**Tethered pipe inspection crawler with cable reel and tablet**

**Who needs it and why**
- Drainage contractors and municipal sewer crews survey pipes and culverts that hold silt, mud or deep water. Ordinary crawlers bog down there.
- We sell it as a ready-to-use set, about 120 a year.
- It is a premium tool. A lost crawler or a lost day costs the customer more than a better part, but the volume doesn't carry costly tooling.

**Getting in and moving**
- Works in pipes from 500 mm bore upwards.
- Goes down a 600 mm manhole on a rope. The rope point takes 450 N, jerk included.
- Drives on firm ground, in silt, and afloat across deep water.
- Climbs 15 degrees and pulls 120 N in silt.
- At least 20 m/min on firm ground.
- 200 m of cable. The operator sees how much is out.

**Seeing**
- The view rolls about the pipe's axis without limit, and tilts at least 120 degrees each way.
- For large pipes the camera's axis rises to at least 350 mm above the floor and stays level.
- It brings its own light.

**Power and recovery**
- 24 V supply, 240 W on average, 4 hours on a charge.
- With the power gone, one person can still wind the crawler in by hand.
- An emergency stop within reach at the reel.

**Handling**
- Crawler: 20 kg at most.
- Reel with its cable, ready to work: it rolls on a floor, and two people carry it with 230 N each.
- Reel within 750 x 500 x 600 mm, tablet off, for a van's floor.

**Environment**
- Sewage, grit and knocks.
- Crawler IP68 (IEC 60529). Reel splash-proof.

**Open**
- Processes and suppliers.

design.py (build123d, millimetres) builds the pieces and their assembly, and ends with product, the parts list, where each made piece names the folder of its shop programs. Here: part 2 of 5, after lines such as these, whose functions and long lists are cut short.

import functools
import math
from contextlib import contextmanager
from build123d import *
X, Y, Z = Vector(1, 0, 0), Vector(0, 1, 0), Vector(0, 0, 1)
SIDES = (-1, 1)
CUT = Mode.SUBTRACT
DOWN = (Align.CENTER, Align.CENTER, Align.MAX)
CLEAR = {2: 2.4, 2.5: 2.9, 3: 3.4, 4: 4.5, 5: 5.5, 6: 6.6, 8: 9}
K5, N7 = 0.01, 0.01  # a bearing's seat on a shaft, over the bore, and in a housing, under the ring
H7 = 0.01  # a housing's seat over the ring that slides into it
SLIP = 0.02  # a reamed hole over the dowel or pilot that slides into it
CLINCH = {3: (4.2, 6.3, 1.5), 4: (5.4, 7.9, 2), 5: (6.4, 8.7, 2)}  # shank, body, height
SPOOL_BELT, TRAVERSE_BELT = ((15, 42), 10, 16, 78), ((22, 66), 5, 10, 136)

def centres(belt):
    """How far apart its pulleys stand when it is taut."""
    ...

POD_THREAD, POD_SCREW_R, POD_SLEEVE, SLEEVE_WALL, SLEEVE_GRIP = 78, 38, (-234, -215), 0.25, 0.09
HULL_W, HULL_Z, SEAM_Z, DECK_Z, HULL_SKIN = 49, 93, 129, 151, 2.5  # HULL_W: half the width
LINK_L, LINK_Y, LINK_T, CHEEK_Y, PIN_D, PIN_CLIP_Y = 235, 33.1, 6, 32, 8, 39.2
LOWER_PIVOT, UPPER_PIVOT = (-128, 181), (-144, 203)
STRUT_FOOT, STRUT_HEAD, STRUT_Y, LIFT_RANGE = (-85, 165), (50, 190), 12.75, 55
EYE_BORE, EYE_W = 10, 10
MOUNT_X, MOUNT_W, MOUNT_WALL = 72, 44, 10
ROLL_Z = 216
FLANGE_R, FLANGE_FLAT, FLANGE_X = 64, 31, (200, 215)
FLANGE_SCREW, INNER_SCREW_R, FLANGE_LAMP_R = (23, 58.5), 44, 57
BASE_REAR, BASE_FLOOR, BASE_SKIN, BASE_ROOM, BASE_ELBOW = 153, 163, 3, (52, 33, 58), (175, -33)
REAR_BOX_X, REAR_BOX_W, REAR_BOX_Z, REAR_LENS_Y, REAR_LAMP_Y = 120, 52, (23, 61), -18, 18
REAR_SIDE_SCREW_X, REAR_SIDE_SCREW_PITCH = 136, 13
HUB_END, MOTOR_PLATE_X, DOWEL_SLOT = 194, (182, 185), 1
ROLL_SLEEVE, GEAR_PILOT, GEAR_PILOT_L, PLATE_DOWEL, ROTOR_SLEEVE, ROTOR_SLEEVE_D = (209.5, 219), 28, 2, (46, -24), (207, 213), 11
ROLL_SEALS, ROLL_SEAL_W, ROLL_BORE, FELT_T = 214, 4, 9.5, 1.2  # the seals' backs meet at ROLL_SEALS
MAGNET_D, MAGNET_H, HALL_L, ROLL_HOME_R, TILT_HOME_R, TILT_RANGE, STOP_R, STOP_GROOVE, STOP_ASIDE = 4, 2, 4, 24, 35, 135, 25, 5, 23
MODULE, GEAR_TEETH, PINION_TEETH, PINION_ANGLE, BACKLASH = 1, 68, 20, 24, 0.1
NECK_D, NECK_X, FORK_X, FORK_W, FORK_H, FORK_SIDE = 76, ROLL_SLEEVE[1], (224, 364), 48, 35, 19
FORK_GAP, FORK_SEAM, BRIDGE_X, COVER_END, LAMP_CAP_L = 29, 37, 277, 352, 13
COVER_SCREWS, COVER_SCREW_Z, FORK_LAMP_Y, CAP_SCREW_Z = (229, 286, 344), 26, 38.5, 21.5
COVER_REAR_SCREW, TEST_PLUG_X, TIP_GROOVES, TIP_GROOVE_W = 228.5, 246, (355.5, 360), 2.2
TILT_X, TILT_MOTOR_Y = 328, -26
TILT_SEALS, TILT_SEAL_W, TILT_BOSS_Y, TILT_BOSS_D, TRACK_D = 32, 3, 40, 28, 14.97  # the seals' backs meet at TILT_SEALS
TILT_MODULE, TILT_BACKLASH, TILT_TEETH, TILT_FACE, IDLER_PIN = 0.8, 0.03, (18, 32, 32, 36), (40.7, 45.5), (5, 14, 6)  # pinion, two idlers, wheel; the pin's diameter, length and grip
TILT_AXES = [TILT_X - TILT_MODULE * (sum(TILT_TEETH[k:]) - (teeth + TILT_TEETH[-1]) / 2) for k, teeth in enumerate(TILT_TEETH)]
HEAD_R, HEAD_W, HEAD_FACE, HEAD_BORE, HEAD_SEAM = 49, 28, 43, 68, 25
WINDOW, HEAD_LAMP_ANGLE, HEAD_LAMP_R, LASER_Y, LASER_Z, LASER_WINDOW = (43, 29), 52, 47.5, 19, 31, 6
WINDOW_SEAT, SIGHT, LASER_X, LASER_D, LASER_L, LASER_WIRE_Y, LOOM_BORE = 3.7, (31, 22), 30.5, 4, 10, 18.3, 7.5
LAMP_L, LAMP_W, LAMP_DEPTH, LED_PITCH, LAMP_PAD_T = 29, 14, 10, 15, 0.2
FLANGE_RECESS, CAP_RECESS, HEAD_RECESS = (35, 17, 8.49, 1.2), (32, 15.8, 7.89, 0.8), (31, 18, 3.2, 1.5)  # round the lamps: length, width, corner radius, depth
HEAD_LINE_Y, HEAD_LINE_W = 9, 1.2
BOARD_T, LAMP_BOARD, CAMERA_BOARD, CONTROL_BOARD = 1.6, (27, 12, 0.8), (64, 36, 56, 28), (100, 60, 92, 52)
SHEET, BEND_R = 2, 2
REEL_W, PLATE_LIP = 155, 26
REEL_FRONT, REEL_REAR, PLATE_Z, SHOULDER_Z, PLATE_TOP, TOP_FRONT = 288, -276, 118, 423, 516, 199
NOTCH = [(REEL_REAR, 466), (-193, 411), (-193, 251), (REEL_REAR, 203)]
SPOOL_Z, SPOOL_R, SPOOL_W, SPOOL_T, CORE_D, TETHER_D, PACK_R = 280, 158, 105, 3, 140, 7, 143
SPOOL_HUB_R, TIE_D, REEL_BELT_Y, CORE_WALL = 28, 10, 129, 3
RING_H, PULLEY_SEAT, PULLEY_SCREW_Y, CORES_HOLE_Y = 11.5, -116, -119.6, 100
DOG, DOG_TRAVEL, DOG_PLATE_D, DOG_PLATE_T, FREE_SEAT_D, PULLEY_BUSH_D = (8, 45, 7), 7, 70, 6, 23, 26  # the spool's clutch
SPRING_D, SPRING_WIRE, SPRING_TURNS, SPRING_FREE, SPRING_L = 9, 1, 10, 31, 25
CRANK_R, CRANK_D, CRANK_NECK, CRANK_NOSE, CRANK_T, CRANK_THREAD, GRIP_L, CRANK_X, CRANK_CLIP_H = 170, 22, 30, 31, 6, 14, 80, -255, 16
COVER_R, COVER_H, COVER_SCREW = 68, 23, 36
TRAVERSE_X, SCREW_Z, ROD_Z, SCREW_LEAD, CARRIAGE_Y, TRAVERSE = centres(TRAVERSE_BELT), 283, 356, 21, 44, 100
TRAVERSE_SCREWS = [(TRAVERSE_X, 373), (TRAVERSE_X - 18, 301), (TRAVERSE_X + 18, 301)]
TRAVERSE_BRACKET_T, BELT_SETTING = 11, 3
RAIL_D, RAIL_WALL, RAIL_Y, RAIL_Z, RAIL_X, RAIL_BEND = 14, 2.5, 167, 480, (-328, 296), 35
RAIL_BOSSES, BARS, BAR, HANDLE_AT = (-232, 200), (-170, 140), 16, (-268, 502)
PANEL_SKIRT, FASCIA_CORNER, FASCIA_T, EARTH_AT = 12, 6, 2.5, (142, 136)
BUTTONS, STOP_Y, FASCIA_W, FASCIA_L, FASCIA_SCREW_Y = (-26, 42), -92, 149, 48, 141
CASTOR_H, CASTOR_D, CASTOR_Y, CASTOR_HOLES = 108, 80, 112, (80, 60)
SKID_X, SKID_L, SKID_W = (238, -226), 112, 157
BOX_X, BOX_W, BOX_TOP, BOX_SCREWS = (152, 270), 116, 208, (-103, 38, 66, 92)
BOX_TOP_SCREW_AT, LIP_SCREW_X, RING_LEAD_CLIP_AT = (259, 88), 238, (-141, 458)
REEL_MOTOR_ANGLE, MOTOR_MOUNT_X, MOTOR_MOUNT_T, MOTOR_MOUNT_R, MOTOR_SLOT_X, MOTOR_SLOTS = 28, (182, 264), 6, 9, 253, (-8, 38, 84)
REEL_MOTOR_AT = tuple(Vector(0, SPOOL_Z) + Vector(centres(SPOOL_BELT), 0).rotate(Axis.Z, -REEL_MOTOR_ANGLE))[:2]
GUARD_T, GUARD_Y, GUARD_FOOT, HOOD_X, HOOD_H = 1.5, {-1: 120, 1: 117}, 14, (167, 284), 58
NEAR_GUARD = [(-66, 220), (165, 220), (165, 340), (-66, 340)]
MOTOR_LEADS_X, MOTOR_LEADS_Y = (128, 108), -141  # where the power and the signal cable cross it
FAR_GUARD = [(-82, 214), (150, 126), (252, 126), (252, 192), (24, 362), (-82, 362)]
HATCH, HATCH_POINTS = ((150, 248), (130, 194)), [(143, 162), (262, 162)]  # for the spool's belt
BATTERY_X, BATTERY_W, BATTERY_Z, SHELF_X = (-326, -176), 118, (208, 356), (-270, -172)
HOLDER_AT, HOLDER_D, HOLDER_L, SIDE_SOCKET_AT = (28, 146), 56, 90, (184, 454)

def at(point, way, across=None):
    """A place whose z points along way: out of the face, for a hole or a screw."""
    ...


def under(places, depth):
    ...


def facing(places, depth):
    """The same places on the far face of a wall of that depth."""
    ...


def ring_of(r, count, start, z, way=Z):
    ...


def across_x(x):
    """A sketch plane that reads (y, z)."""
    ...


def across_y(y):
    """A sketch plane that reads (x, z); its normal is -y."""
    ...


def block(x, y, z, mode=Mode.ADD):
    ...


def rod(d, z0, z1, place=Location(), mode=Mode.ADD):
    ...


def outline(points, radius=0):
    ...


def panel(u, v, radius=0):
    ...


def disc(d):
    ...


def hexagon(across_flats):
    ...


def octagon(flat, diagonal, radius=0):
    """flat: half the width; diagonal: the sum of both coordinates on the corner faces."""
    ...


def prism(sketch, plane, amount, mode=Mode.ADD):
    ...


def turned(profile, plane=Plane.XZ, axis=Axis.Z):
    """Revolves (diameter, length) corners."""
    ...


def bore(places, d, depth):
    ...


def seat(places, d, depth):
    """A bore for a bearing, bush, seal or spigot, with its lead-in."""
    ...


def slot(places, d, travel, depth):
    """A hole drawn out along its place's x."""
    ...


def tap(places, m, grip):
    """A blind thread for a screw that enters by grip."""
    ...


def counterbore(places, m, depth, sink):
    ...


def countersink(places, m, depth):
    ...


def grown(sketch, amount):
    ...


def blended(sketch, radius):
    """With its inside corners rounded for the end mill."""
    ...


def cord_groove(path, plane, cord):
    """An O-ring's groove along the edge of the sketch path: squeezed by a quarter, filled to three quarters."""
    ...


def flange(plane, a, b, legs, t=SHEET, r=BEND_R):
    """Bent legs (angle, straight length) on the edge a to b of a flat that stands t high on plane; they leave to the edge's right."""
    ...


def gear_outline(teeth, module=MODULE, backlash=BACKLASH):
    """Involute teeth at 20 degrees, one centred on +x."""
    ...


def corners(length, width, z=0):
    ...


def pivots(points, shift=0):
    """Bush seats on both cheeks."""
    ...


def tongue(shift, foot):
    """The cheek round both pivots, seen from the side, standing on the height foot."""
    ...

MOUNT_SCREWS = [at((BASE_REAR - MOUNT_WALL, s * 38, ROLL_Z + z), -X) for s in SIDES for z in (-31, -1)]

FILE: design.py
def make_camera_mount():
    """Folded, it stands on the deck."""
    foot, top, cheek = DECK_Z, DECK_Z + 15, CHEEK_Y - 10
    corner = ROLL_Z - (FLANGE_R + FLANGE_FLAT - 1) - 0.3
    with BuildPart() as p:
        sole = panel((MOUNT_X, BASE_REAR), (-CHEEK_Y, CHEEK_Y)) + panel((LOWER_PIVOT[0] + LINK_L + 17, BASE_REAR), (-MOUNT_W, MOUNT_W))
        prism(blended(sole, 6.5), Plane.XY.offset(foot), top - foot)
        block((BASE_REAR - MOUNT_WALL, BASE_REAR), (-MOUNT_W, MOUNT_W), (foot, ROLL_Z + 5))
        prism(tongue(LINK_L, top), across_y(CHEEK_Y), 2 * CHEEK_Y)
        block((0, BASE_REAR), (-cheek, cheek), (foot + 4, ROLL_Z + 5), CUT)
        block((BASE_REAR - MOUNT_WALL, BASE_REAR), (-30, 30), (top, ROLL_Z + 5), CUT)
        for s in SIDES:  # rails under the base's corners
            prism(outline([(s * 35, foot), (s * MOUNT_W, foot), (s * MOUNT_W, corner + MOUNT_W), (s * 35, corner + 35)]), across_x(BASE_REAR), 43)
        seat(pivots([LOWER_PIVOT, UPPER_PIVOT], LINK_L), 10, 10)
        bore(MOUNT_SCREWS, CLEAR[4], MOUNT_WALL)
    return p.part


def link_holes(points):
    places = [at((*c, LINK_T), Z) for c in points]
    seat(places + facing(places, LINK_T), PIN_D, LINK_T)


def make_lower_link():
    boss = (STRUT_HEAD[0] - LOWER_PIVOT[0], STRUT_HEAD[1] - LOWER_PIVOT[1])
    with BuildPart() as p:
        with BuildSketch() as s:
            SlotCenterPoint((LINK_L / 2, 0), (0, 0), 18)
            Polygon((boss[0] - 24, 9), (boss[0] + 24, 9), (boss[0] + 5, 15.5), (boss[0] - 5, 15.5), align=None)
            fillet(s.vertices().filter_by_position(Axis.X, 20, LINK_L - 20), 8)
        extrude(amount=LINK_T)
        link_holes([(0, 0), (LINK_L, 0), boss])
    return p.part


def make_upper_link():
    with BuildPart() as p:
        with BuildSketch() as s:
            with Locations((LINK_L / 2, 0)):
                Rectangle(LINK_L, 8)
            with Locations((0, 0), (LINK_L, 0)):
                Circle(7)
            fillet(s.vertices().filter_by_position(Axis.X, 1, LINK_L - 1), 8)
        extrude(amount=LINK_T)
        link_holes([(0, 0), (LINK_L, 0)])
    return p.part


def make_lift_pin():
    """The shank slides through every hole; only the land under the head is pressed, into the far link or ear. One circlip holds the near side."""
    d, land, head = PIN_D - 0.03, PIN_D + 0.04, LINK_Y + LINK_T
    groove = [(d, -head - 1), (7.6, -head - 1), (7.6, -head), (d, -head)]
    with BuildPart() as p:
        turned([(0, -42), (d - 1.6, -42), (d, -41.2), *groove, (d, LINK_Y), (land, LINK_Y + 0.5), (land, head), (11, head), (11, head + 1.5), (10, head + 2), (0, head + 2)])
    return p.part


def make_ring(inner, outer, length):
    with BuildPart() as p:
        turned([(inner, 0), (outer, 0), (outer, length), (inner, length)])
    return p.part


def make_pin_sleeve():
    """Pressed through a strut's eye up to its collar, it is both bush and spacer."""
    shank, collar = EYE_BORE + 0.06, STRUT_Y + EYE_W / 2
    with BuildPart() as p:
        turned([(8.8, 0.2), (shank - 0.6, 0.2), (shank, 1), (shank, collar), (12, collar), (12, LINK_Y - 0.2), (9.2, LINK_Y - 0.2), (8.2, LINK_Y - 0.7), (8.2, 0.5)])
    return p.part


def make_lift_bush():
    with BuildPart() as p:
        turned([(8.1, -10), (10, -10), (10, 0), (15, 0), (15, 1), (8.1, 1)])
    return p.part


STRUT_L = math.dist(STRUT_FOOT, STRUT_HEAD)


def make_strut_tube(d, length, rod_d):
    """Along z from the lower eye, whose pin lies along x."""
    with BuildPart() as p:
        turned([(0, 6), (9, 6), (9, 12), (d - 2, 12), (d, 13), (d, length - 1), (d - 2, length), (rod_d + 0.1, length), (rod_d + 0.1, length - 62), (0, length - 62)])
        rod(16, -EYE_W / 2, EYE_W / 2, at((0, 0, 0), X))
        bore([at((EYE_W / 2, 0, 0), X)], EYE_BORE, EYE_W)
    return p.part


def make_strut_rod(d, inner_end):
    with BuildPart() as p:
        rod(d, inner_end, STRUT_L - 9)
        rod(min(d, 8), STRUT_L - 9, STRUT_L - 4.5)
        rod(14, -EYE_W / 2, EYE_W / 2, at((0, 0, STRUT_L), X))
        bore([at((EYE_W / 2, 0, STRUT_L), X)], EYE_BORE, EYE_W)
    return p.part


# ---------------------------------------------------------------- camera: x as on the crawler, y and z from the roll axis

def roll_ring(r, count, start, x, way=X):
    """Places round the roll axis, from +y toward +z."""
    return [at((0, 0, 0), X, Y) * p for p in ring_of(r, count, start, x, Z * way.X)]


def lamp_pocket(places):
    for place in places:
        prism(panel((-LAMP_L / 2, LAMP_L / 2), (-LAMP_W / 2, LAMP_W / 2), LAMP_W / 2 - 0.01), place, -2, CUT)
        prism(panel((0.7 - LAMP_L / 2, LAMP_L / 2 - 0.7), (0.7 - LAMP_W / 2, LAMP_W / 2 - 0.7), LAMP_W / 2 - 0.71), place, -LAMP_DEPTH, CUT)


def lamp_recess(places, length, width, radius, depth):
    for place in places:
        prism(panel((-length / 2, length / 2), (-width / 2, width / 2), radius), place, depth, CUT)


def make_lamp_board():
    with BuildPart() as p:
        with BuildSketch():
            SlotOverall(*LAMP_BOARD[:2])
        extrude(amount=LAMP_BOARD[2])
    return p.part


def make_thermal_pad():
    with BuildPart() as p:
        with BuildSketch():
            SlotOverall(*LAMP_BOARD[:2])
            Circle(2.75, mode=CUT)
        extrude(amount=LAMP_PAD_T)
    return p.part


def make_reflector():
    with BuildPart() as p:
        with BuildSketch(Plane.XY.offset(-2)):
            SlotOverall(LAMP_L - 1.5, LAMP_W - 1.5)
        extrude(amount=-5.3)
        with Locations(*((s * LED_PITCH / 2, 0, -2) for s in SIDES)):
            Cone(3.8, 5.8, 5.3, align=DOWN, mode=CUT)
    return p.part


def make_lamp_glass():
    with BuildPart() as p:
        with BuildSketch():
            SlotOverall(LAMP_L - 0.2, LAMP_W - 0.2)
        extrude(amount=-2)
    return p.part


FLANGE_SCREWS = [at((FLANGE_X[1], u * a, v * b), X) for a, b in (FLANGE_SCREW, FLANGE_SCREW[::-1]) for u in SIDES for v in SIDES]
INNER_SCREWS = roll_ring(INNER_SCREW_R, 4, 0, FLANGE_X[1])
FLANGE_LAMPS = [Rot(a, 0, 0) * at((FLANGE_X[1] - FLANGE_RECESS[3], 0, FLANGE_LAMP_R), X, Y) for a in range(45, 360, 90)]
RETAINER_SCREWS = roll_ring(25, 4, 20, HUB_END - 2, -X)
GEAR_SCREWS = roll_ring(11, 4, 45, MOTOR_PLATE_X[1] + 1, -X)
NECK_SCREWS = roll_ring(28, 4, 45, NECK_X, -X)
ROLL_MOTOR = Rot(-PINION_ANGLE, 0, 0) * Pos(MOTOR_PLATE_X[0], 0, MODULE * (GEAR_TEETH + PINION_TEETH) / 2) * Rot(PINION_ANGLE, 0, 0) * at((0, 0, 0), X, Y)
TILT_MOTOR = at((TILT_AXES[0], TILT_MOTOR_Y, 0), -Y)
SMALL_MOTOR_HOLES = ring_of(8.5, 4, 45, 0)
SLIP_RING_SCREWS = roll_ring(9.5, 2, 0, MOTOR_PLATE_X[0] - 2, -X)
LAMP_WIRE_HOLES = roll_ring(49, 4, 45, MOTOR_PLATE_X[1])
PLATE_DOWELS = [at((MOTOR_PLATE_X[0], s * PLATE_DOWEL[0], s * PLATE_DOWEL[1]), -X, (0, *PLATE_DOWEL)) for s in SIDES]
ROLL_HOME = at((MOTOR_PLATE_X[1], ROLL_HOME_R, 0), X)
ROLL_MAGNET = facing([ROLL_HOME], -1)[0]
CAMERA_BOARD_AT = at((MOTOR_PLATE_X[0] - 5, 0, -31.5), -X, Y)
REAR_BOX_SCREWS = [at((REAR_BOX_X, s * 47, z), -X) for s in SIDES for z in (REAR_BOX_Z[0] + 6, REAR_BOX_Z[1] - 6)]
REAR_SIDE_SCREWS = [at((REAR_SIDE_SCREW_X, u * REAR_BOX_W, (sum(REAR_BOX_Z) + v * REAR_SIDE_SCREW_PITCH) / 2), u * Y) for u in SIDES for v in SIDES]
REAR_LAMP = at((REAR_BOX_X, REAR_LAMP_Y, sum(REAR_BOX_Z) / 2), -X, Y)
REAR_LENS = at((REAR_BOX_X, REAR_LENS_Y, sum(REAR_BOX_Z) / 2), -X)
CAMERA_ELBOW = at((BASE_ELBOW[0], -FLANGE_R, BASE_ELBOW[1]), -Y, -X)
CAMERA_VALVE = at((BASE_REAR, 0, 13), -X)


def make_lamp_flange():
    """Its hub seats two 30 x 42 x 7 bearings and two 35 x 45 x 4 seals, back to back: one for the water, one for the gas."""
    nose = ROLL_SEALS + ROLL_SEAL_W
    front = at((nose, 0, 0), X)
    with BuildPart() as p:
        prism(octagon(FLANGE_R, FLANGE_R + FLANGE_FLAT, 6), across_x(FLANGE_X[0]), FLANGE_X[1] - FLANGE_X[0])
        chamfer(p.edges().group_by(Axis.X)[-1], 1.2)
        chamfer(p.edges().group_by(Axis.X)[0], 0.7)
        rod(58, HUB_END - nose, FLANGE_X[0] - nose, front)
        rod(NECK_D, FLANGE_X[1] - nose, 0, front)
        with BuildSketch(across_x(FLANGE_X[0])) as pockets:  # between the inner screws
            Circle(47.5)
            Circle(29, mode=CUT)
            Rectangle(100, 10, mode=CUT)
            Rectangle(10, 100, mode=CUT)
            fillet(pockets.vertices(), 5.5)
        extrude(amount=11, mode=CUT)
        seat([front], 45, 2 * ROLL_SEAL_W)
        bore([front], 39, nose - HUB_END)
        seat([at((HUB_END, 0, 0), -X)], 42, 14)
        lamp_recess(FLANGE_LAMPS, *FLANGE_RECESS)
        lamp_pocket(FLANGE_LAMPS)
        bore(FLANGE_LAMPS, 5.5, 15)
        counterbore(FLANGE_SCREWS + INNER_SCREWS, 3, 15, 4)
        tap(under(RETAINER_SCREWS, 2), 2.5, 4)
        bore(under(PLATE_DOWELS, FLANGE_X[0] - MOTOR_PLATE_X[0]), 4, 6)
    return p.part


@functools.cache
def base_room():
    """Eight-sided, with a bay between each pair of the flange's screws."""
    flat, corner, bay = BASE_ROOM
    side = [(flat, -corner), (flat, -20), (bay, -14), (bay, 14), (flat, 20), (flat, corner)]
    return outline([tuple(Vector(q).rotate(Axis.Z, turn))[:2] for turn in range(0, 360, 90) for q in side], 6.5)


def base_seal_path():
    return grown(base_room(), 2.5)


def rear_seal_path():
    return panel((-41.5, 41.5), (REAR_BOX_Z[0] + 2.5, REAR_BOX_Z[1] - 2.5), 8)


def make_camera_base():
    body = octagon(FLANGE_R - 1, FLANGE_R - 1 + FLANGE_FLAT, 6)
    ears = panel((-REAR_BOX_W, REAR_BOX_W), REAR_BOX_Z, 6)  # for the rear housing's screws
    pad = panel((-FLANGE_R, -40), (BASE_ELBOW[1] - 10, BASE_ELBOW[1] + 10), 2)  # for the lead's connector
    rib = panel((-FLANGE_R - 4, -40), (-12, -4), 2)
    with BuildPart() as p:
        prism(body, across_x(BASE_REAR), FLANGE_X[0] - BASE_REAR)
        for boss, height in ((ears, 24), (pad, 34)):
            prism(blended(body + boss, 6.5), across_x(BASE_REAR), height)
        for turn in (0, 180):
            prism(Rot(0, turn, 0) * blended(body + rib, 6.5), across_x(BASE_REAR), 15)
        prism(base_room(), across_x(FLANGE_X[0]), BASE_FLOOR - FLANGE_X[0], CUT)
        prism(panel((-32, 32), (-51, 52), 6.5), across_x(BASE_FLOOR), BASE_REAR + BASE_SKIN - BASE_FLOOR, CUT)
        cord_groove(base_seal_path(), across_x(FLANGE_X[0]), 1.5)
        prism(panel((-30, 30.5), (28.2, 52), 6.5), across_x(BASE_REAR), BASE_FLOOR - BASE_REAR, CUT)  # the roll motor reaches into the rear housing
        tap(under(FLANGE_SCREWS, 15), 3, 5)
        tap(under(REAR_BOX_SCREWS, BASE_REAR - REAR_BOX_X), 3, 5)
        tap([Pos(0, 0, -ROLL_Z) * q for q in under(MOUNT_SCREWS, MOUNT_WALL)], 4, 6)
        bore([CAMERA_VALVE], 6.2, BASE_SKIN)
        bore([CAMERA_ELBOW], 12, 19)
    return p.part


def make_rear_housing():
    with BuildPart() as p:
        prism(panel((-REAR_BOX_W, REAR_BOX_W), REAR_BOX_Z, 6), across_x(REAR_BOX_X), BASE_REAR - REAR_BOX_X)
        chamfer(p.edges().group_by(Axis.X)[0], 1.5)
        prism(grown(rear_seal_path(), -2.5), across_x(BASE_REAR), REAR_BOX_X + 12 - BASE_REAR, CUT)
        cord_groove(rear_seal_path(), across_x(BASE_REAR), 1.5)
        counterbore(REAR_BOX_SCREWS, 3, BASE_REAR - REAR_BOX_X, 3)
        tap(REAR_SIDE_SCREWS, 3, 5)  # for an accessory
        lamp_pocket([REAR_LAMP])
        bore([REAR_LAMP], 5.5, 12)
        bore([REAR_LENS], 20, 2)
        bore([REAR_LENS], 14.1, 12)
    return p.part


def make_disc(d, z0, z1):
    with BuildPart() as p:
        rod(d, z0, z1)
    return p.part


def make_rear_camera():
    with BuildPart() as p:
        turned([(0, -22), (18, -22), (18, -12), (14, -12), (14, -3), (9, -3), (8, -4), (0, -4)])
    return p.part


def make_bearing_retainer():
    with BuildPart() as p:
        rod(60, -2, 0, at((HUB_END, 0, 0), X))
        bore([at((HUB_END, 0, 0), X)], 39, 2)
        countersink(RETAINER_SCREWS, 2.5, 2)
    return p.part


ALONG_ROLL = dict(plane=Plane(origin=(0, 0, 0), x_dir=Y, z_dir=-Z), axis=Axis.X)


def make_roll_shaft():
    """Its rear end pilots the gear, and the seals run on a wear sleeve. The slip ring's two plugs pass its bore one behind the other."""
    back, shoulder, neck, pilot = HUB_END - GEAR_PILOT_L + 0.1, HUB_END + 0.1, NECK_X, GEAR_PILOT - SLIP
    track = 35 - 2 * SLEEVE_WALL + SLEEVE_GRIP
    with BuildPart() as p:
        turned([(14, back), (pilot - 0.6, back), (pilot, back + 0.3), (pilot, shoulder), (29, shoulder), (30 + K5, shoulder + 0.5), (30 + K5, HUB_END + 14), (33.5, HUB_END + 14), (track, ROLL_SLEEVE[0]), (track, neck),
                (NECK_D, neck), (NECK_D, FORK_X[0] - 1), (NECK_D - 2, FORK_X[0]), (23.95, FORK_X[0]), (23.95, FORK_X[0] + 2), (23, FORK_X[0] + 2.5), (ROLL_BORE + 1.6, FORK_X[0] + 2.5), (ROLL_BORE, FORK_X[0] + 1.7),
                (ROLL_BORE, ROTOR_SLEEVE[1]), (ROTOR_SLEEVE_D, ROTOR_SLEEVE[1]), (ROTOR_SLEEVE_D, ROTOR_SLEEVE[0]), (ROTOR_SLEEVE_D + 0.8, ROTOR_SLEEVE[0] - 0.4), (14, ROTOR_SLEEVE[0] - 0.4)], **ALONG_ROLL)
        countersink(NECK_SCREWS, 4, FORK_X[0] - neck)
        tap(under(GEAR_SCREWS, back - MOTOR_PLATE_X[1] - 1), 3, 6)
    return p.part


def make_roll_gear():
    back = MOTOR_PLATE_X[1] + 1
    with BuildPart() as p:
        prism(gear_outline(GEAR_TEETH), across_x(back), 5.5)
        rod(33, back, HUB_END, at((0, 0, 0), X))
        bore([at((back, 0, 0), -X)], 14, HUB_END - back)
        countersink(GEAR_SCREWS, 3, HUB_END - back)
        bore([at((HUB_END, 0, 0), X)], GEAR_PILOT, GEAR_PILOT_L)
        bore([ROLL_MAGNET], MAGNET_D + 0.1, MAGNET_H)
    return p.part


PINION_SCREW = at((6.5, 0, 13.2), X)


def make_roll_pinion():
    """Along z from the motor's face."""
    with BuildPart() as p:
        prism(gear_outline(PINION_TEETH), Plane.XY.offset(3.5), 6)
        rod(13, 9.5, 17)
        bore([at((0, 0, 17), Z)], 4, 13.5)
        bore([PINION_SCREW], 3, 6.5)
    return p.part


def make_motor_plate():
    """Two dowels in the lamp flange and the motor's pilot set the gears' centres. The second dowel stands in a slot that points at the first."""
    with BuildPart() as p:
        prism(octagon(51.2, 81, 5), across_x(MOTOR_PLATE_X[0]), 3)
        bore(under(INNER_SCREWS, FLANGE_X[1] - MOTOR_PLATE_X[1]), CLEAR[3], 3)
        bore([at((MOTOR_PLATE_X[1], 0, 0), X)], 12.6, 3)
        bore([ROLL_MOTOR * Pos(0, 0, 3)], 10 + SLIP, 3)
        bore(PLATE_DOWELS[:1], 4 + SLIP, 3)
        slot(PLATE_DOWELS[1:], 4 + SLIP, DOWEL_SLOT, 3)
        bore([ROLL_HOME], MAGNET_D + 0.1, 3)
        bore(LAMP_WIRE_HOLES, 9, 3)
        countersink([ROLL_MOTOR * h for h in under(SMALL_MOTOR_HOLES[::2], -3)], 2.5, 3)
        bore(under(SLIP_RING_SCREWS, 2), 2.5, 3)
        bore([CAMERA_BOARD_AT * h for h in corners(*CAMERA_BOARD[2:], -5)], 3, 3)
    return p.part


def make_grommet(hole, inner, wall):
    rim = hole + 2
    with BuildPart() as p:
        turned([(inner, 1), (rim, 1), (rim, 0), (hole, 0), (hole, -wall), (rim, -wall), (rim, -wall - 1), (inner, -wall - 1)])
    return p.part


def make_small_motor():
    with BuildPart() as p:
        turned([(0, -48), (19, -48), (20, -41), (21.8, -41), (21.8, -22), (22, -22), (22, 0), (10, 0), (10, 2), (4.2, 2), (4.2, -4), (0, -4)])
        bore(SMALL_MOTOR_HOLES, 2.5, 4)
    return p.part


def make_small_motor_shaft():
    with BuildPart() as p:
        rod(4, -4, 17)
        block((1.5, 3), (-3, 3), (8, 17), CUT)
    return p.part


def make_capsule_slip_ring():
    with BuildPart() as p:
        turned([(0, 177), (12.4, 177), (12.4, MOTOR_PLATE_X[0] - 2), (24, MOTOR_PLATE_X[0] - 2), (24, MOTOR_PLATE_X[0]), (12.4, MOTOR_PLATE_X[0]), (12.4, 204), (8.2, 204), (8.2, 186), (0, 186)], **ALONG_ROLL)
        bore(SLIP_RING_SCREWS, CLEAR[2.5], 2)
    return p.part


def make_capsule_rotor():
    return make_disc(7.9, 186.2, ROTOR_SLEEVE[1])


def make_rotor_sleeve():
    """The slit passes over the rotor's leads, and lets the gas through to fork and head."""
    with BuildPart() as p:
        add(make_ring(7.7, ROTOR_SLEEVE_D, length := ROTOR_SLEEVE[1] - ROTOR_SLEEVE[0]))
        block((0, ROTOR_SLEEVE_D), (-0.3, 0.3), (0, length), CUT)
    return p.part


def fork_section(y0, y1):
    """The part between two widths of the fork's eight-sided section."""
    a, b = FORK_W - (FORK_H - FORK_SIDE), FORK_SIDE
    with BuildSketch() as s:
        Polygon((FORK_W, -b), (FORK_W, b), (a, FORK_H), (-a, FORK_H), (-FORK_W, b), (-FORK_W, -b), (-a, -FORK_H), (a, -FORK_H), align=None)
        add(panel((y0, y1), (-FORK_H, FORK_H)), mode=Mode.INTERSECT)
    return s.sketch


OTHER_SIDE = {1: Location(), -1: Rot(180, 0, 0)}  # cover and lamp cap are drawn for +y
COVER_HOLES = [at((x, FORK_W, s * COVER_SCREW_Z), Y) for x in COVER_SCREWS for s in SIDES]
CAP_HOLES = [at((FORK_X[1] + LAMP_CAP_L, FORK_LAMP_Y, s * CAP_SCREW_Z), X) for s in SIDES]
FORK_LAMP = at((FORK_X[1] + LAMP_CAP_L - CAP_RECESS[3], FORK_LAMP_Y, 0), X, Z)
POTTING_PLUG = at((358.5, FORK_W, 0), Y)
COVER_REAR_HOLE = at((COVER_REAR_SCREW, FORK_W, 0), Y)
TEST_PLUG = at((TEST_PLUG_X, 0, FORK_H), Z)
TILT_STOP, TILT_HOME = (Pos(TILT_X, 0, 0) * Rot(0, turn, 0) * at((-r, -FORK_SEAM, 0), -Y) for r, turn in ((STOP_R, STOP_ASIDE), (TILT_HOME_R, -STOP_ASIDE)))
IDLERS = [at((x, -FORK_SEAM, 0), -Y) for x in TILT_AXES[1:3]]
TIP_BEVELS = [at((0, u * FORK_W, v * FORK_SIDE), (0, u, v)) for u in SIDES for v in SIDES]
HEAD_CONNECTOR, FORK_CONNECTOR = (at((284, FORK_SEAM, z), Y, X) for z in (-1, 8))
COVER_ROOM, MOTOR_ROOM = ((235, 344.5), (-17.5, 17.5)), ((236, 273), (-23, 23))


def cover_seal_path():
    side = [(232, 26), (274, 26), (279, 21), (COVER_ROOM[0][1] + 3.5, 21)]
    return outline([(x, -z) for x, z in side] + side[::-1], 8)

def make_fork():
    back = at((FORK_X[0], 0, 0), -X)
    with BuildPart() as p:
        prism(fork_section(-FORK_SEAM, FORK_SEAM), across_x(FORK_X[0]), COVER_END - FORK_X[0])
        prism(fork_section(-FORK_W, FORK_W), across_x(COVER_END), FORK_X[1] - COVER_END)
        rod(TILT_BOSS_D, -TILT_BOSS_Y, TILT_BOSS_Y, at((TILT_X, 0, 0), Y))
        prism(panel((BRIDGE_X, 400), (-FORK_GAP, FORK_GAP), 5.5), Plane.XY.offset(-FORK_H), 2 * FORK_H, CUT)
        prism(panel(*MOTOR_ROOM, 6.5), across_y(FORK_SEAM), FORK_SEAM - TILT_MOTOR_Y, CUT)  # the tilt motor's room
        prism(panel((238, 268), (-17, 17), 6.5), across_y(-FORK_SEAM), -(FORK_SEAM + TILT_MOTOR_Y - 3), CUT)
        bore([TILT_MOTOR * Pos(0, 0, 3)], 10.1, 3)
        countersink([TILT_MOTOR * h for h in under(SMALL_MOTOR_HOLES, -3)], 2.5, 3)
        bore([TILT_MOTOR * Pos(8, -13, 3)], 4.2, 3)
        seat([back], 24, 3)
        bore([back], 14, 13)
        cord_groove(disc(30), Plane(back), 1.5)
        tap(under(NECK_SCREWS, FORK_X[0] - NECK_X), 4, 7)
        bore([TEST_PLUG], 8, FORK_H - MOTOR_ROOM[1][1] + 1)
        bore([TILT_STOP], 4, FORK_SEAM - FORK_GAP)
        bore([TILT_HOME], MAGNET_D + 0.1, HALL_L + 2)
        bore(IDLERS, IDLER_PIN[0], IDLER_PIN[2])
        for bevel in TIP_BEVELS:
            for x in TIP_GROOVES:
                prism(panel((x - TIP_GROOVE_W / 2, x + TIP_GROOVE_W / 2), (-30, 30)), bevel, -1, CUT)
        for turn in OTHER_SIDE.values():
            arm = [turn * at((TILT_X, TILT_BOSS_Y, 0), Y)]
            seat(arm, 24 + H7, 5)  # 6802 bearing, which slides in on its trunnion
            bore(arm, 21, TILT_BOSS_Y - FORK_GAP)  # two 15 x 21 x 3 seals, back to back
            tap([turn * h for h in under(COVER_HOLES, FORK_W - FORK_SEAM)], 2.5, 4)
            tap(under([turn * COVER_REAR_HOLE], FORK_W - FORK_SEAM), 2.5, 5)
            tap([turn * h for h in under(CAP_HOLES, LAMP_CAP_L)], 2.5, 5)
            # the lamp's wires go from under the cover through the arm's tip, and are potted through the plug
            prism(panel((31, 42), (-4, 16), 2.2), Plane(turn * at((FORK_X[1], 0, 0), X, Y)), -8, CUT)
            bore([turn * at((FORK_X[1], 33.2, 13.5), X)], 4.2, 26)
            bore([turn * at((339.5, FORK_SEAM, 13.5), Y)], 4.2, 5)
            bore([turn * POTTING_PLUG], 3, 7)
    return p.part


def make_fork_cover():
    with BuildPart() as p:
        prism(fork_section(FORK_SEAM, FORK_W), across_x(FORK_X[0]), COVER_END - 0.2 - FORK_X[0])
        prism(panel((303, 349), (-14, 14), 7), across_y(FORK_W), -2)
        chamfer(p.edges().group_by(Axis.Y)[-1], 1.5)
        prism(panel(*COVER_ROOM, 5.5), across_y(FORK_SEAM), FORK_SEAM + 2 - FORK_W, CUT)
        prism(panel((307, COVER_ROOM[0][1]), (-10.5, 10.5), 5.5), across_y(FORK_SEAM), FORK_SEAM - FORK_W, CUT)  # the head's loom turns in here
        cord_groove(cover_seal_path(), across_y(FORK_SEAM), 1.5)
        counterbore(COVER_HOLES, 2.5, FORK_W - FORK_SEAM, FORK_W - FORK_SEAM - 2)
        bore([COVER_REAR_HOLE], CLEAR[2.5], FORK_W - FORK_SEAM)
    return p.part


def make_test_plug():
    with BuildPart() as p:
        turned([(0, -8), (8, -8), (8, 0), (18, 0), (18, 1.5), (0, 1.5)])
        prism(hexagon(15), Plane.XY, 6)
    return p.part


def make_connector(plugs):
    """A socket on the fork's arm, with the slip ring's plug behind; the head's coupler has a second one ahead. They pass roll shaft and trunnion."""
    with BuildPart() as p:
        block((0, 14), (-3.5, 3.5), (0, 7))
        rod(6, -10, 4 + 10 * plugs, at((0, 0, 3.5), X))
    return p.part


def make_lamp_cap():
    with BuildPart() as p:
        prism(fork_section(FORK_GAP, FORK_W), across_x(FORK_X[1]), LAMP_CAP_L)
        chamfer(p.edges().group_by(Axis.X)[-1], 1.2)
        lamp_recess([FORK_LAMP], *CAP_RECESS)
        lamp_pocket([FORK_LAMP])
        bore([FORK_LAMP], 5.5, LAMP_CAP_L)
        counterbore(CAP_HOLES, 2.5, LAMP_CAP_L, 2)
    return p.part


# The head and what turns with it: the origin on the tilt axis
ALONG_TILT = dict(plane=Plane.XY, axis=Axis.Y)
HEAD_FLATS = [Rot(0, s * HEAD_LAMP_ANGLE, 0) * at((HEAD_LAMP_R, 0, 0), X, s * Y) for s in SIDES]  # their y runs toward the window
HEAD_LAMPS = under(HEAD_FLATS, HEAD_RECESS[3])
HEAD_SCREWS = [at((0, 0, 0), Y) * q for q in ring_of(38.2, 6, 30, HEAD_W)]
ZOOM_SCREWS = [at((s * 18, -HEAD_W, 0), -Y) for s in SIDES]
HEAD_WINDOW = at((HEAD_FACE, 0, 0), X, Y)
LASERS = [at((LASER_X, u * LASER_Y, v * LASER_Z), X) for u in SIDES for v in SIDES]
TILT_MAGNET = Rot(0, -STOP_ASIDE, 0) * at((-TILT_HOME_R, -HEAD_W, 0), -Y)
THERMISTOR = at((-10, -16, 24), Y)
DOWEL = at((0, -HEAD_SEAM, 5), -Y)


def window_outline(less=0):
    return panel((less - WINDOW[0] / 2, WINDOW[0] / 2 - less), (less - WINDOW[1] / 2, WINDOW[1] / 2 - less), 6.5 - less)


def sight_outline(less=0):
    return panel((less - SIGHT[0] / 2, SIGHT[0] / 2 - less), (less - SIGHT[1] / 2, SIGHT[1] / 2 - less), 3.2)


def arc_slot(r, width, start, sweep):
    with BuildSketch() as s:
        with BuildLine(mode=Mode.PRIVATE):
            path = CenterArc((0, 0), r, start, sweep)
        SlotArc(path, width)
    return s.sketch


def make_head():
    band, swing = 2 * HEAD_R, TILT_RANGE - math.degrees((STOP_GROOVE - 4) / 2 / STOP_R)
    with BuildPart() as p:
        turned([(0, -HEAD_W), (85, -HEAD_W), (band - 2, -19), (band - 2, -16), (band, -15), (band, 15), (band - 2, 16), (band - 2, 19), (89, HEAD_SEAM),
                (HEAD_BORE + 1, HEAD_SEAM), (HEAD_BORE, HEAD_SEAM - 0.5), (HEAD_BORE, -16), (0, -16)], **ALONG_TILT)
        for place in HEAD_FLATS + [HEAD_WINDOW]:
            prism(panel((-30, 30), (-30, 30)), place, 8, CUT)
        for flats, start in ((HEAD_FLATS, HEAD_RECESS[1] / 2 - 1), ([HEAD_WINDOW, HEAD_WINDOW * Rot(0, 0, 180)], WINDOW[1] / 2 + 1.5)):  # two lines from the window to each lamp
            slot([flat * Pos(s * HEAD_LINE_Y, start + 6) * Rot(0, 0, 90) for flat in flats for s in SIDES], HEAD_LINE_W, 12, HEAD_RECESS[3])
        lamp_recess(HEAD_LAMPS, *HEAD_RECESS)
        prism(window_outline(), HEAD_WINDOW, -WINDOW_SEAT, CUT)
        prism(sight_outline(), HEAD_WINDOW, -14, CUT)
        lamp_pocket(HEAD_LAMPS)
        bore(HEAD_LAMPS, 5.5, 15)
        bore(under(LASERS, -12), LASER_WINDOW, 12)
        bore(LASERS, LASER_D + SLIP, LASER_L)
        bore([at((LASER_X - LASER_L, u * LASER_WIRE_Y, v * LASER_Z), X) for u in SIDES for v in SIDES], 2, 10)  # the lasers' wires
        bore([at((10.5, -16, v * 28.5), Y) for v in SIDES], 7, 4.5)
        prism(arc_slot(STOP_R, STOP_GROOVE, 180 - STOP_ASIDE - swing, 2 * swing), across_y(-HEAD_W), -3.5, CUT)  # the stop screw's tip runs in it
        bore([TILT_MAGNET], MAGNET_D + 0.1, MAGNET_H)
        tap(under(HEAD_SCREWS, HEAD_W - HEAD_SEAM), 2.5, 5)
        countersink(ZOOM_SCREWS, 2.5, 12)
        seat([at((0, -HEAD_W, 0), -Y)], 15, HEAD_W - HEAD_SEAM)
        tap([at((0, -HEAD_SEAM, 0), -Y)], 4, 4.5)
        bore([DOWEL], 2.5, 5)
    return p.part


def make_head_cover():
    spigot = HEAD_BORE - 0.1
    with BuildPart() as p:
        turned([(12, 19), (spigot - 1, 19), (spigot, 19.5), (spigot, 21), (spigot - 2.2, 21), (spigot - 2.2, 23.2), (spigot, 23.2), (spigot, HEAD_SEAM), (85, HEAD_SEAM), (85, HEAD_W - 0.5), (84, HEAD_W),
                (13.6, HEAD_W), (13, HEAD_W - 0.3), (13, HEAD_W - 2), (12, HEAD_W - 2)], **ALONG_TILT)
        countersink(HEAD_SCREWS, 2.5, HEAD_W - HEAD_SEAM)
    return p.part


def trunnion_shank(stock):
    """The seals' track and the bearing's seat, up to the collar; stock: what the lathe leaves on their diameters for grinding."""
    seat_from = TILT_SEALS + TILT_SEAL_W
    return [(TRACK_D + stock, seat_from), (15 + K5 + stock, seat_from + 0.3), (15 + K5 + stock, TILT_BOSS_Y), (17.5, TILT_BOSS_Y), (17.5, TILT_FACE[0])]


def make_drive_trunnion(stock=0):
    """The tilt's last gear is cut on it. The seals' track is hardened and ground."""
    near, end = TILT_FACE
    with BuildPart() as p:
        prism(gear_outline(TILT_TEETH[-1], TILT_MODULE, TILT_BACKLASH), across_y(-near), end - near)
        turned([(d, -y) for d, y in ((0, HEAD_SEAM), (14, HEAD_SEAM), (TRACK_D + stock, HEAD_SEAM + 1 + stock), *trunnion_shank(stock), (0, near))], **ALONG_TILT)
        countersink([at((0, -end, 0), -Y)], 4, end - HEAD_SEAM)
        bore(facing([DOWEL], 0), 2.5, 4)
    return p.part


def make_tilt_idler():
    """It runs greased on its pin, between the fork's arm and the cover."""
    near, far = (y - FORK_SEAM for y in TILT_FACE)
    with BuildPart() as p:
        prism(gear_outline(TILT_TEETH[1], TILT_MODULE, TILT_BACKLASH), Plane.XY.offset(near), far - near)
        rod(10, 0.1, far + 0.4)
        bore([Pos(0, 0, far + 0.4)], IDLER_PIN[0] + 0.05, far + 0.4)
    return p.part


TILT_PINION_FACE = [y + TILT_MOTOR_Y for y in TILT_FACE]
TILT_PINION_SCREW = at((6, 0, TILT_PINION_FACE[0] - 1.9), X)


def make_tilt_pinion():
    """Along z from the motor's face."""
    near, far = TILT_PINION_FACE
    with BuildPart() as p:
        prism(gear_outline(TILT_TEETH[0], TILT_MODULE, TILT_BACKLASH), Plane.XY.offset(near), far - near)
        rod(12, 7, near)
        bore([Pos(0, 0, far)], 4, far)
        bore([TILT_PINION_SCREW], 3, 6)
    return p.part


def make_wire_trunnion(stock=0):
    """M12 x 1 into the head cover, with the O-ring already in its undercut; a slotted 14 mm socket turns it with the loom in its bore. The seals' track is hardened and ground."""
    collar, end = TILT_FACE[0], TILT_BOSS_Y + 3
    with BuildPart() as p:
        turned([(LOOM_BORE, 20), (11, 20), (12, 20.5), (12, 26), (10.6, 26), (10.6, HEAD_W), (14.4, HEAD_W), (TRACK_D + stock, HEAD_W + 0.6 + stock), *trunnion_shank(stock), (LOOM_BORE, collar)], **ALONG_TILT)
        prism(hexagon(14) - disc(LOOM_BORE), across_y(end), end - collar)
    return p.part


def make_zoom_module():
    with BuildPart() as p:
        block((-25, 22), (-16, 14), (-15, 15))
        rod(24, 22, 31, at((0, 0, 0), X))
        bore([at((31, 0, 0), X)], 18, 1)
        bore(under(ZOOM_SCREWS, 12), 2.5, 5)
    return p.part


def make_window_heater():
    with BuildPart() as p:
        prism(sight_outline(0.5), Plane.XY, -0.2)
    return p.part


def make_window_bezel():
    with BuildPart() as p:
        prism(window_outline(0.1), Plane.XY, 1)
        prism(window_outline(3.2), Plane.XY, 1, CUT)
    return p.part


def make_window_glass():
    with BuildPart() as p:
        prism(window_outline(0.1), Plane.XY, 3)
    return p.part


def belt_radius(teeth, pitch):
    return teeth * pitch / (2 * math.pi) - 0.12 * pitch


def make_pulley(belt, which, hole, screw, rim=0.6, key=0):
    """A belt's small (0) or large (1) pulley, flanged, about z = 0."""
    teeth, pitch, width = belt[0][which], *belt[1:3]
    d, w = 2 * belt_radius(teeth, pitch), width / 2 + 0.15
    lip = d + 3 + pitch / 2
    with BuildPart() as p:
        turned([(hole, -w - rim), (lip, -w - rim), (lip, -w), (d, -w), (d, w), (lip, w), (lip, w + rim), (hole, w + rim)])
        if screw:
            bore([at((d / 2, 0, 0), X)], screw, d / 2)
        if key:
            block((-key / 2, key / 2), (0, hole / 2 + 0.43 * key), (-width, width), CUT)
    return p.part


PULLEY_SCREW = at((15, 0, REEL_BELT_Y + PULLEY_SCREW_Y), X)


def make_spool_traverse_pulley():
    """Its set screw sits in a hub beside the belt, and its collar is the near bearing's shoulder."""
    with BuildPart() as p:
        add(make_pulley(TRAVERSE_BELT, 0, 20, None))
        turned([(20, REEL_BELT_Y - SHAFT_SHOULDER), (25, REEL_BELT_Y - SHAFT_SHOULDER), (25, 0), (30, 0), (30, REEL_BELT_Y + PULLEY_SEAT), (20, REEL_BELT_Y + PULLEY_SEAT)])
        bore([PULLEY_SCREW], 4, 6)
    return p.part


def make_belt(belt):
    """Round its pulleys, the small one at the origin and the large one along x."""
    teeth, pitch, width, span = *belt[:3], centres(belt)

    def loop(more):
        a, b = (belt_radius(n, pitch) + more for n in teeth)
        s = (a - b) / span
        c = math.sqrt(1 - s * s)
        return Face(Wire([Edge.make_three_point_arc((a * s, a * c), (-a, 0), (a * s, -a * c)), Edge.make_line((a * s, -a * c), (span + b * s, -b * c)),
                          Edge.make_three_point_arc((span + b * s, -b * c), (span + b, 0), (span + b * s, b * c)), Edge.make_line((span + b * s, b * c), (a * s, a * c))]))
    with BuildPart() as p:
        prism(loop(0.3 * pitch + 0.3) - loop(0), Plane.XY.offset(-width / 2), width)
    return p.part


# ---------------------------------------------------------------- reel

PLATE_IN = REEL_W - SHEET
SLOPE = (Vector(TOP_FRONT, 0, PLATE_TOP) - Vector(REEL_FRONT, 0, SHOULDER_Z)).normalized()
FASCIA_PLANE = Plane(origin=(REEL_FRONT, 0, SHOULDER_Z), x_dir=Y, z_dir=Y.cross(SLOPE))  # its y runs up the slope
FASCIA_SCREWS = [Location(FASCIA_PLANE) * at((s * FASCIA_SCREW_Y, v, FASCIA_T), Z) for s in SIDES for v in (12, FASCIA_L - 8)]
SKID_SCREWS = [at((x, s * 141, CASTOR_H), -Z) for s in SIDES for x in (-22, 22)]
COVER_POINTS = [(u * COVER_SCREW, SPOOL_Z + v * COVER_SCREW) for u in SIDES for v in SIDES]
SHELF_POINTS = [(x, BATTERY_Z[0] - 16) for x in (SHELF_X[0] + 22, SHELF_X[1] - 22)]
HOLDER = at((HOLDER_AT[0], -REEL_W - HOLDER_D / 2, HOLDER_AT[1]), X + Z, Y)
HOLDER_SCREWS = [at((HOLDER_D / 2, s * 22, z), X) for s in SIDES for z in (20, HOLDER_L - 20)]
RING_LEAD_CLIP = at((RING_LEAD_CLIP_AT[0], -PLATE_IN, RING_LEAD_CLIP_AT[1]), Y, -Z)
RING_POINTS, RING_LEAD = [(s * 31, SPOOL_Z) for s in SIDES], (0, SPOOL_Z - 39.5)
EARTH_SCREW = at((REEL_FRONT, *EARTH_AT), X)  # for an earth spike's lead


def on_plate(points, side, out=0):
    return [at((x, side * (REEL_W + out), z), side * Y) for x, z in points]


def beside(rim, k, along, out):
    """A point outside the edge k of a counter-clockwise outline."""
    a, b = Vector(rim[k]), Vector(rim[(k + 1) % len(rim)])
    way = (b - a).normalized()
    return tuple(a + way * along + way.rotate(Axis.Z, -90) * out)[:2]


GUARD_STUDS = {side: [beside(rim, k, along, 3 * GUARD_T + GUARD_FOOT / 2) for k, along in feet]
               for side, rim, feet in ((-1, NEAR_GUARD, ((2, 20), (2, 200), (3, 50))), (1, FAR_GUARD, ((3, 90), (3, 240), (5, 110))))}


def side_plate(side):
    """A flat with flanges turned inward along its bottom, front, slope, top and foot."""
    rim = [(REEL_REAR, PLATE_Z), (REEL_FRONT, PLATE_Z), (REEL_FRONT, SHOULDER_Z), (TOP_FRONT, PLATE_TOP), (REEL_REAR, PLATE_TOP), *NOTCH]
    bent, edges = (0, 1, 2, 3, len(rim) - 1), []
    for k, (a, b) in enumerate(zip(rim, rim[1:] + rim[:1])):
        way = (Vector(b) - Vector(a)).normalized()
        edges.append((Vector(a) + way.rotate(Axis.Z, 90) * (SHEET + BEND_R) * (k in bent), way))
    flat = [a + u * ((b - a).cross(v).Z / u.cross(v).Z) for (a, u), (b, v) in zip(edges[-1:] + edges, edges)]
    plane = Plane(origin=(0, side * REEL_W, 0), x_dir=X, z_dir=-side * Y)
    flat = [Vector(q.X, side * q.Y) for q in flat]
    prism(outline([(q.X, q.Y) for q in flat][::side]), plane, SHEET)
    for k in bent:
        a, b = flat[k], flat[(k + 1) % len(flat)]
        b = b + X * 24 if k == 3 else b  # the top flange ends before the handle
        flange(plane, *(a, b)[::side], [(90, PLATE_LIP - SHEET - BEND_R)])
    prism(panel((REEL_REAR + 21, REEL_REAR + 24), (PLATE_TOP - 7, PLATE_TOP)), across_y(side * REEL_W), side * SHEET, CUT)  # bend relief
    bore(on_plate(COVER_POINTS + SHELF_POINTS + [(x, RAIL_Z) for x in RAIL_BOSSES], side), CLEAR[5], SHEET)
    slot(on_plate(TRAVERSE_SCREWS, side), CLEAR[5], BELT_SETTING, SHEET)
    bore(on_plate(GUARD_STUDS[side], side), 4, SHEET)
    bore(on_plate([(x, RAIL_Z) for x in BARS] + [HANDLE_AT], side), CLEAR[6], SHEET)
    bore(on_plate([(0, SPOOL_Z)], side), 26, SHEET)
    bore([q for q in under(FASCIA_SCREWS, FASCIA_T) if q.position.Y * side > 0], CLINCH[4][0], SHEET)
    bore([Pos(x, 0, 0) * q for x in SKID_X for q in under(SKID_SCREWS, PLATE_Z - CASTOR_H) if q.position.Y * side > 0], CLINCH[5][0], SHEET)


def make_near_side_plate():
    with BuildPart() as p:
        side_plate(-1)
        bore([HOLDER * q for q in under(HOLDER_SCREWS, -SHEET)], CLEAR[4], SHEET)
        bore(on_plate([SIDE_SOCKET_AT], -1), CLEAR[6], SHEET)
        bore(on_plate(RING_POINTS, -1) + [RING_LEAD_CLIP], CLEAR[4], SHEET)
        bore(on_plate([RING_LEAD], -1), 8.5, SHEET)
    return p.part


def make_far_side_plate():
    with BuildPart() as p:
        side_plate(1)
        prism(panel(*HATCH, 6), across_y(REEL_W), SHEET, CUT)
        bore(on_plate(HATCH_POINTS, 1), CLINCH[4][0], SHEET)
        bore([EARTH_SCREW], CLINCH[5][0], SHEET)
    return p.part


def make_hatch():
    (rear, z), (front, _) = HATCH_POINTS
    with BuildPart() as p:
        prism(panel((rear - 8, front + 8), (z - 38, z + 38), 4), across_y(REEL_W), -SHEET)
        bore(on_plate(HATCH_POINTS, 1, SHEET), CLEAR[4], SHEET)
    return p.part


def guard(side, rim, legs):
    """A tray between spool and belt that opens toward the side plate; legs: the bends on each of its edges."""
    plane, flat = Plane(origin=(0, side * GUARD_Y[side], 0), x_dir=X, z_dir=side * Y), [(x, -side * z) for x, z in rim]
    prism(outline(flat[::-side]), plane, GUARD_T)
    for k, bends in legs.items():
        flange(plane, *(flat[k], flat[(k + 1) % len(flat)])[::-side], bends, GUARD_T, GUARD_T)


def on_guard(points, side):
    return on_plate(points, side, GUARD_Y[side] + GUARD_T - REEL_W)


def footed(rim):
    return [(90, rim), (-90, GUARD_FOOT)]


def plain(rim):
    return [(90, rim + 2)]


def through_rim(k, along, y):
    (x, z), (u, w) = (beside(NEAR_GUARD, k, along, 2 * GUARD_T + more) for more in (0, 1))
    return at((x, y, z), (u - x, 0, w - z), Y)


NEAR_RIM, FAR_RIM = (PLATE_IN - GUARD_Y[s] - 4 * GUARD_T for s in SIDES)
GUARD_LEAD_HOLES = [through_rim(3, 100, -135)]
GUARD_CABLE_HOLES = [through_rim(k, abs(x - NEAR_GUARD[k][0]), MOTOR_LEADS_Y) for k in (2, 0) for x in MOTOR_LEADS_X]
HOOD_SCREWS = [at((TRAVERSE_X + s * 17, TRAVERSE_BRACKET_T + GUARD_T - PLATE_IN, ROD_Z), Y) for s in SIDES]


def make_near_guard():
    with BuildPart() as p:
        guard(-1, NEAR_GUARD, {0: plain(NEAR_RIM), 2: footed(NEAR_RIM), 3: footed(NEAR_RIM)})
        bore(on_guard([(0, SPOOL_Z)], -1), 44, GUARD_T)
        bore(on_plate(GUARD_STUDS[-1], -1, -SHEET), CLEAR[4], GUARD_T)
        bore(GUARD_LEAD_HOLES, 8, GUARD_T)
        bore(GUARD_CABLE_HOLES, 12, GUARD_T)
    return p.part


def make_far_guard():
    with BuildPart() as p:
        guard(1, FAR_GUARD, {0: plain(FAR_RIM), 2: plain(FAR_RIM), 3: footed(FAR_RIM), 4: plain(FAR_RIM), 5: footed(FAR_RIM)})
        bore(on_guard([(0, SPOOL_Z)], 1), 142, GUARD_T)
        bore(on_guard([REEL_MOTOR_AT], 1), 62, GUARD_T)
        bore(on_plate(GUARD_STUDS[1], 1, -SHEET), CLEAR[4], GUARD_T)
    return p.part


def make_pulley_hood():
    """Unscrewed, it slides inward along screw and rod and bares the traverse belt."""
    (rear, front), low, high = HOOD_X, SCREW_Z - HOOD_H, SCREW_Z + HOOD_H
    with BuildPart() as p:
        guard(-1, [(rear, low), (front, low), (front, high), (rear, high)], {0: [(90, NEAR_RIM - 3)], 2: [(90, NEAR_RIM - TRAVERSE_BRACKET_T), (-90, 22)]})
        bore(on_guard([(TRAVERSE_X, SCREW_Z)], -1), 21, GUARD_T)
        bore([Pos(17, 0, 0) * HOOD_SCREWS[0]], 13.5, GUARD_T)
        bore(HOOD_SCREWS, CLEAR[4], GUARD_T)
    return p.part


CASTOR_BOLTS = corners(*CASTOR_HOLES, -3)
BOX_FOOT_SCREWS = [at((BOX_X[1] + 13, y, PLATE_Z + SHEET), Z) for y in BOX_SCREWS]
MOUNT_FOOT_SCREWS = [at((MOTOR_SLOT_X, y, PLATE_Z + MOTOR_MOUNT_T), Z) for y in MOTOR_SLOTS]
CRANK = at((CRANK_X, -CRANK_R / 2, PLATE_Z + CRANK_CLIP_H), X, Y)  # stowed under the battery
CRANK_GRIP = Pos(CRANK_R, 0, CRANK_NECK + CRANK_T)
CRANK_CLIPS = [Pos(CRANK_X + along, s * CRANK_R / 2, PLATE_Z) for s, along in zip(SIDES, (CRANK_NECK / 2, CRANK_NECK + CRANK_T + 16))]


def make_castor_plate():
    """The origin lies between its castors, on the floor."""
    t, back = PLATE_Z - CASTOR_H, Pos(-SKID_X[0], 0, 0)
    with BuildPart() as p:
        prism(panel((-SKID_L / 2, SKID_L / 2), (-SKID_W, SKID_W), 6), Plane.XY.offset(CASTOR_H), t)
        bore([Pos(0, s * CASTOR_Y, PLATE_Z + 3) * q for s in SIDES for q in CASTOR_BOLTS], 8, t)
        countersink(SKID_SCREWS, 5, t)
        bore([back * q for q in under(MOUNT_FOOT_SCREWS, MOTOR_MOUNT_T)], 6, t)
        bore([back * q for q in under(BOX_FOOT_SCREWS, SHEET)], 4, t)
        bore([Pos(-SKID_X[1], 0, 0) * q for q in CRANK_CLIPS], 4, t)
    return p.part


def castor_top():
    prism(panel((-50, 50), (-42.5, 42.5), 8), Plane.XY, -3)
    bore(under(CASTOR_BOLTS, -3), 9, 3)


AXLE_Z, CASTOR_TRAIL = CASTOR_D / 2 - CASTOR_H, 36


def castor_legs(top, x, width):
    for s in SIDES:
        prism(outline([(-width, top), (width * 0.7, top), (x + 19, AXLE_Z + 8), (x + 10, AXLE_Z - 12), (x - 10, AXLE_Z - 12), (x - 19, AXLE_Z + 8)]), across_y(s * 17), -s * 2.5)
    rod(10, -22, 22, at((x, 0, AXLE_Z), Y))
    for s in SIDES:
        prism(hexagon(15), at((x, s * 19.5, AXLE_Z), s * Y), 7)


def make_fixed_castor_bracket():
    with BuildPart() as p:
        castor_top()
        castor_legs(-3, 0, 28)
    return p.part


def make_swivel_castor_plate():
    with BuildPart() as p:
        castor_top()
        turned([(0, -3), (62, -3), (62, -10), (16, -10), (16, -17.2), (30, -17.2), (30, -20), (0, -20)])
    return p.part


def make_swivel_castor_fork():
    with BuildPart() as p:
        turned([(16.2, -10.1), (64, -10.1), (64, -17.1), (16.2, -17.1)])
        castor_legs(-17.1, CASTOR_TRAIL, 24)
        pedal = [(20, -17.1), (70, -17.1), (80, -23), (99, -28)]  # of its brake
        prism(outline(pedal + [(x, z - 3) for x, z in pedal[::-1]]), across_y(17), 34)
    return p.part


def make_castor_wheel():
    with BuildPart() as p:
        turned([(10.2, -16.8), (22, -16.8), (24, -11), (58, -11), (60, -15), (CASTOR_D, -15), (CASTOR_D, 15), (60, 15), (58, 11), (24, 11), (22, 16.8), (10.2, 16.8)])
        fillet(p.edges().filter_by(GeomType.CIRCLE).sort_by(SortBy.RADIUS)[-2:], 6)
    return p.part


def make_bearing_housing():
    """z runs inward from the side plate; it seats a 6004 bearing."""
    with BuildPart() as p:
        turned([(36, 0), (116, 0), (116, 8), (54, 8), (54, 13), (53, 13.5), (43, 13.5), (42 - N7, 13), (42 - N7, 2), (36, 2)])
        bore(corners(2 * COVER_SCREW, 2 * COVER_SCREW, 8), 5, 8)
        bore([at((x, 0, 8), Z) for x, z in RING_POINTS], 4, 8)
        bore([at((0, RING_LEAD[1] - SPOOL_Z, 8), Z)], 8.5, 8)
    return p.part


SHAFT_SHOULDER, SHAFT_ENDS, HUB_PIN_Y = PLATE_IN - 14, (-REEL_W - RING_H, PLATE_IN), SPOOL_W - 18
PULLEY_FACE = REEL_BELT_Y - SPOOL_BELT[2] / 2 - 1.15
DOG_FACE = PULLEY_FACE + DOG_PLATE_T
SPRING_SEAT = DOG_FACE - DOG[2] - SPRING_L
DOG_PLATE_SCREWS = ring_of(27, 4, 45, PULLEY_FACE, -Z)


def make_spool_shaft():
    """Along z, which is the reel's y. The tether's cores come through its near end. On the far one the pulley runs free, and drives by a dog that slides in a slot;
    the crank screws in there and pushes the dog out of the pulley.."""
    (near, far), journal, free = SHAFT_ENDS, 20 + K5, FREE_SEAT_D - 0.05
    with BuildPart() as p:
        turned([(9, near + 2), (13, near), (19, near), (journal, near + 0.5), (journal, PULLEY_SEAT), (24.97, PULLEY_SEAT), (24.97, PULLEY_FACE - 0.1), (free, PULLEY_FACE - 0.1), (free, SHAFT_SHOULDER),
                (journal, SHAFT_SHOULDER), (journal, far - 0.5), (19, far), (CRANK_THREAD, far), (CRANK_THREAD, far - 15), (10.2, far - 15), (10.2, SPRING_SEAT), (0, SPRING_SEAT),
                (0, 4 - CORES_HOLE_Y), (9, 4 - CORES_HOLE_Y)])
        bore([at((-12.5, 0, -CORES_HOLE_Y), -X)], 6.5, 12.5)
        bore([at((0, -12.5, s * HUB_PIN_Y), -Y) for s in SIDES], 6, 12.5)
        slot([at((0, 12.5, DOG_FACE - (DOG[2] + DOG_TRAVEL) / 2), Y, Z)], DOG[0], DOG[2] + DOG_TRAVEL, 25)
        block((9, 14), (-8, 8), (PULLEY_SEAT - 12, PULLEY_SEAT - 0.5), CUT)  # flat for the pulley's set screw
    return p.part


def make_clutch_dog():
    """Its screw's head centres it in the shaft's bore, and the shank guides the spring."""
    width, length, height = DOG
    with BuildPart() as p:
        block((0.04 - width / 2, width / 2 - 0.04), (-length / 2, length / 2), (DOG_FACE - height, DOG_FACE))
        chamfer(p.edges().group_by(Axis.Z)[-1], 0.6)
        bore([Pos(0, 0, DOG_FACE)], 5, height)
    return p.part


def make_dog_plate():
    """The dog drops in within a quarter turn."""
    with BuildPart() as p:
        with BuildSketch(Plane.XY.offset(PULLEY_FACE)):
            Circle(DOG_PLATE_D / 2 - 0.15)
            Circle(FREE_SEAT_D / 2 + 0.2, mode=CUT)
            for turn in (0, 90):
                RectangleRounded(DOG[0] + 0.4, DOG[1] + 3, 1, rotation=turn, mode=CUT)
        extrude(amount=DOG_PLATE_T)
        countersink(DOG_PLATE_SCREWS, 5, DOG_PLATE_T)
    return p.part
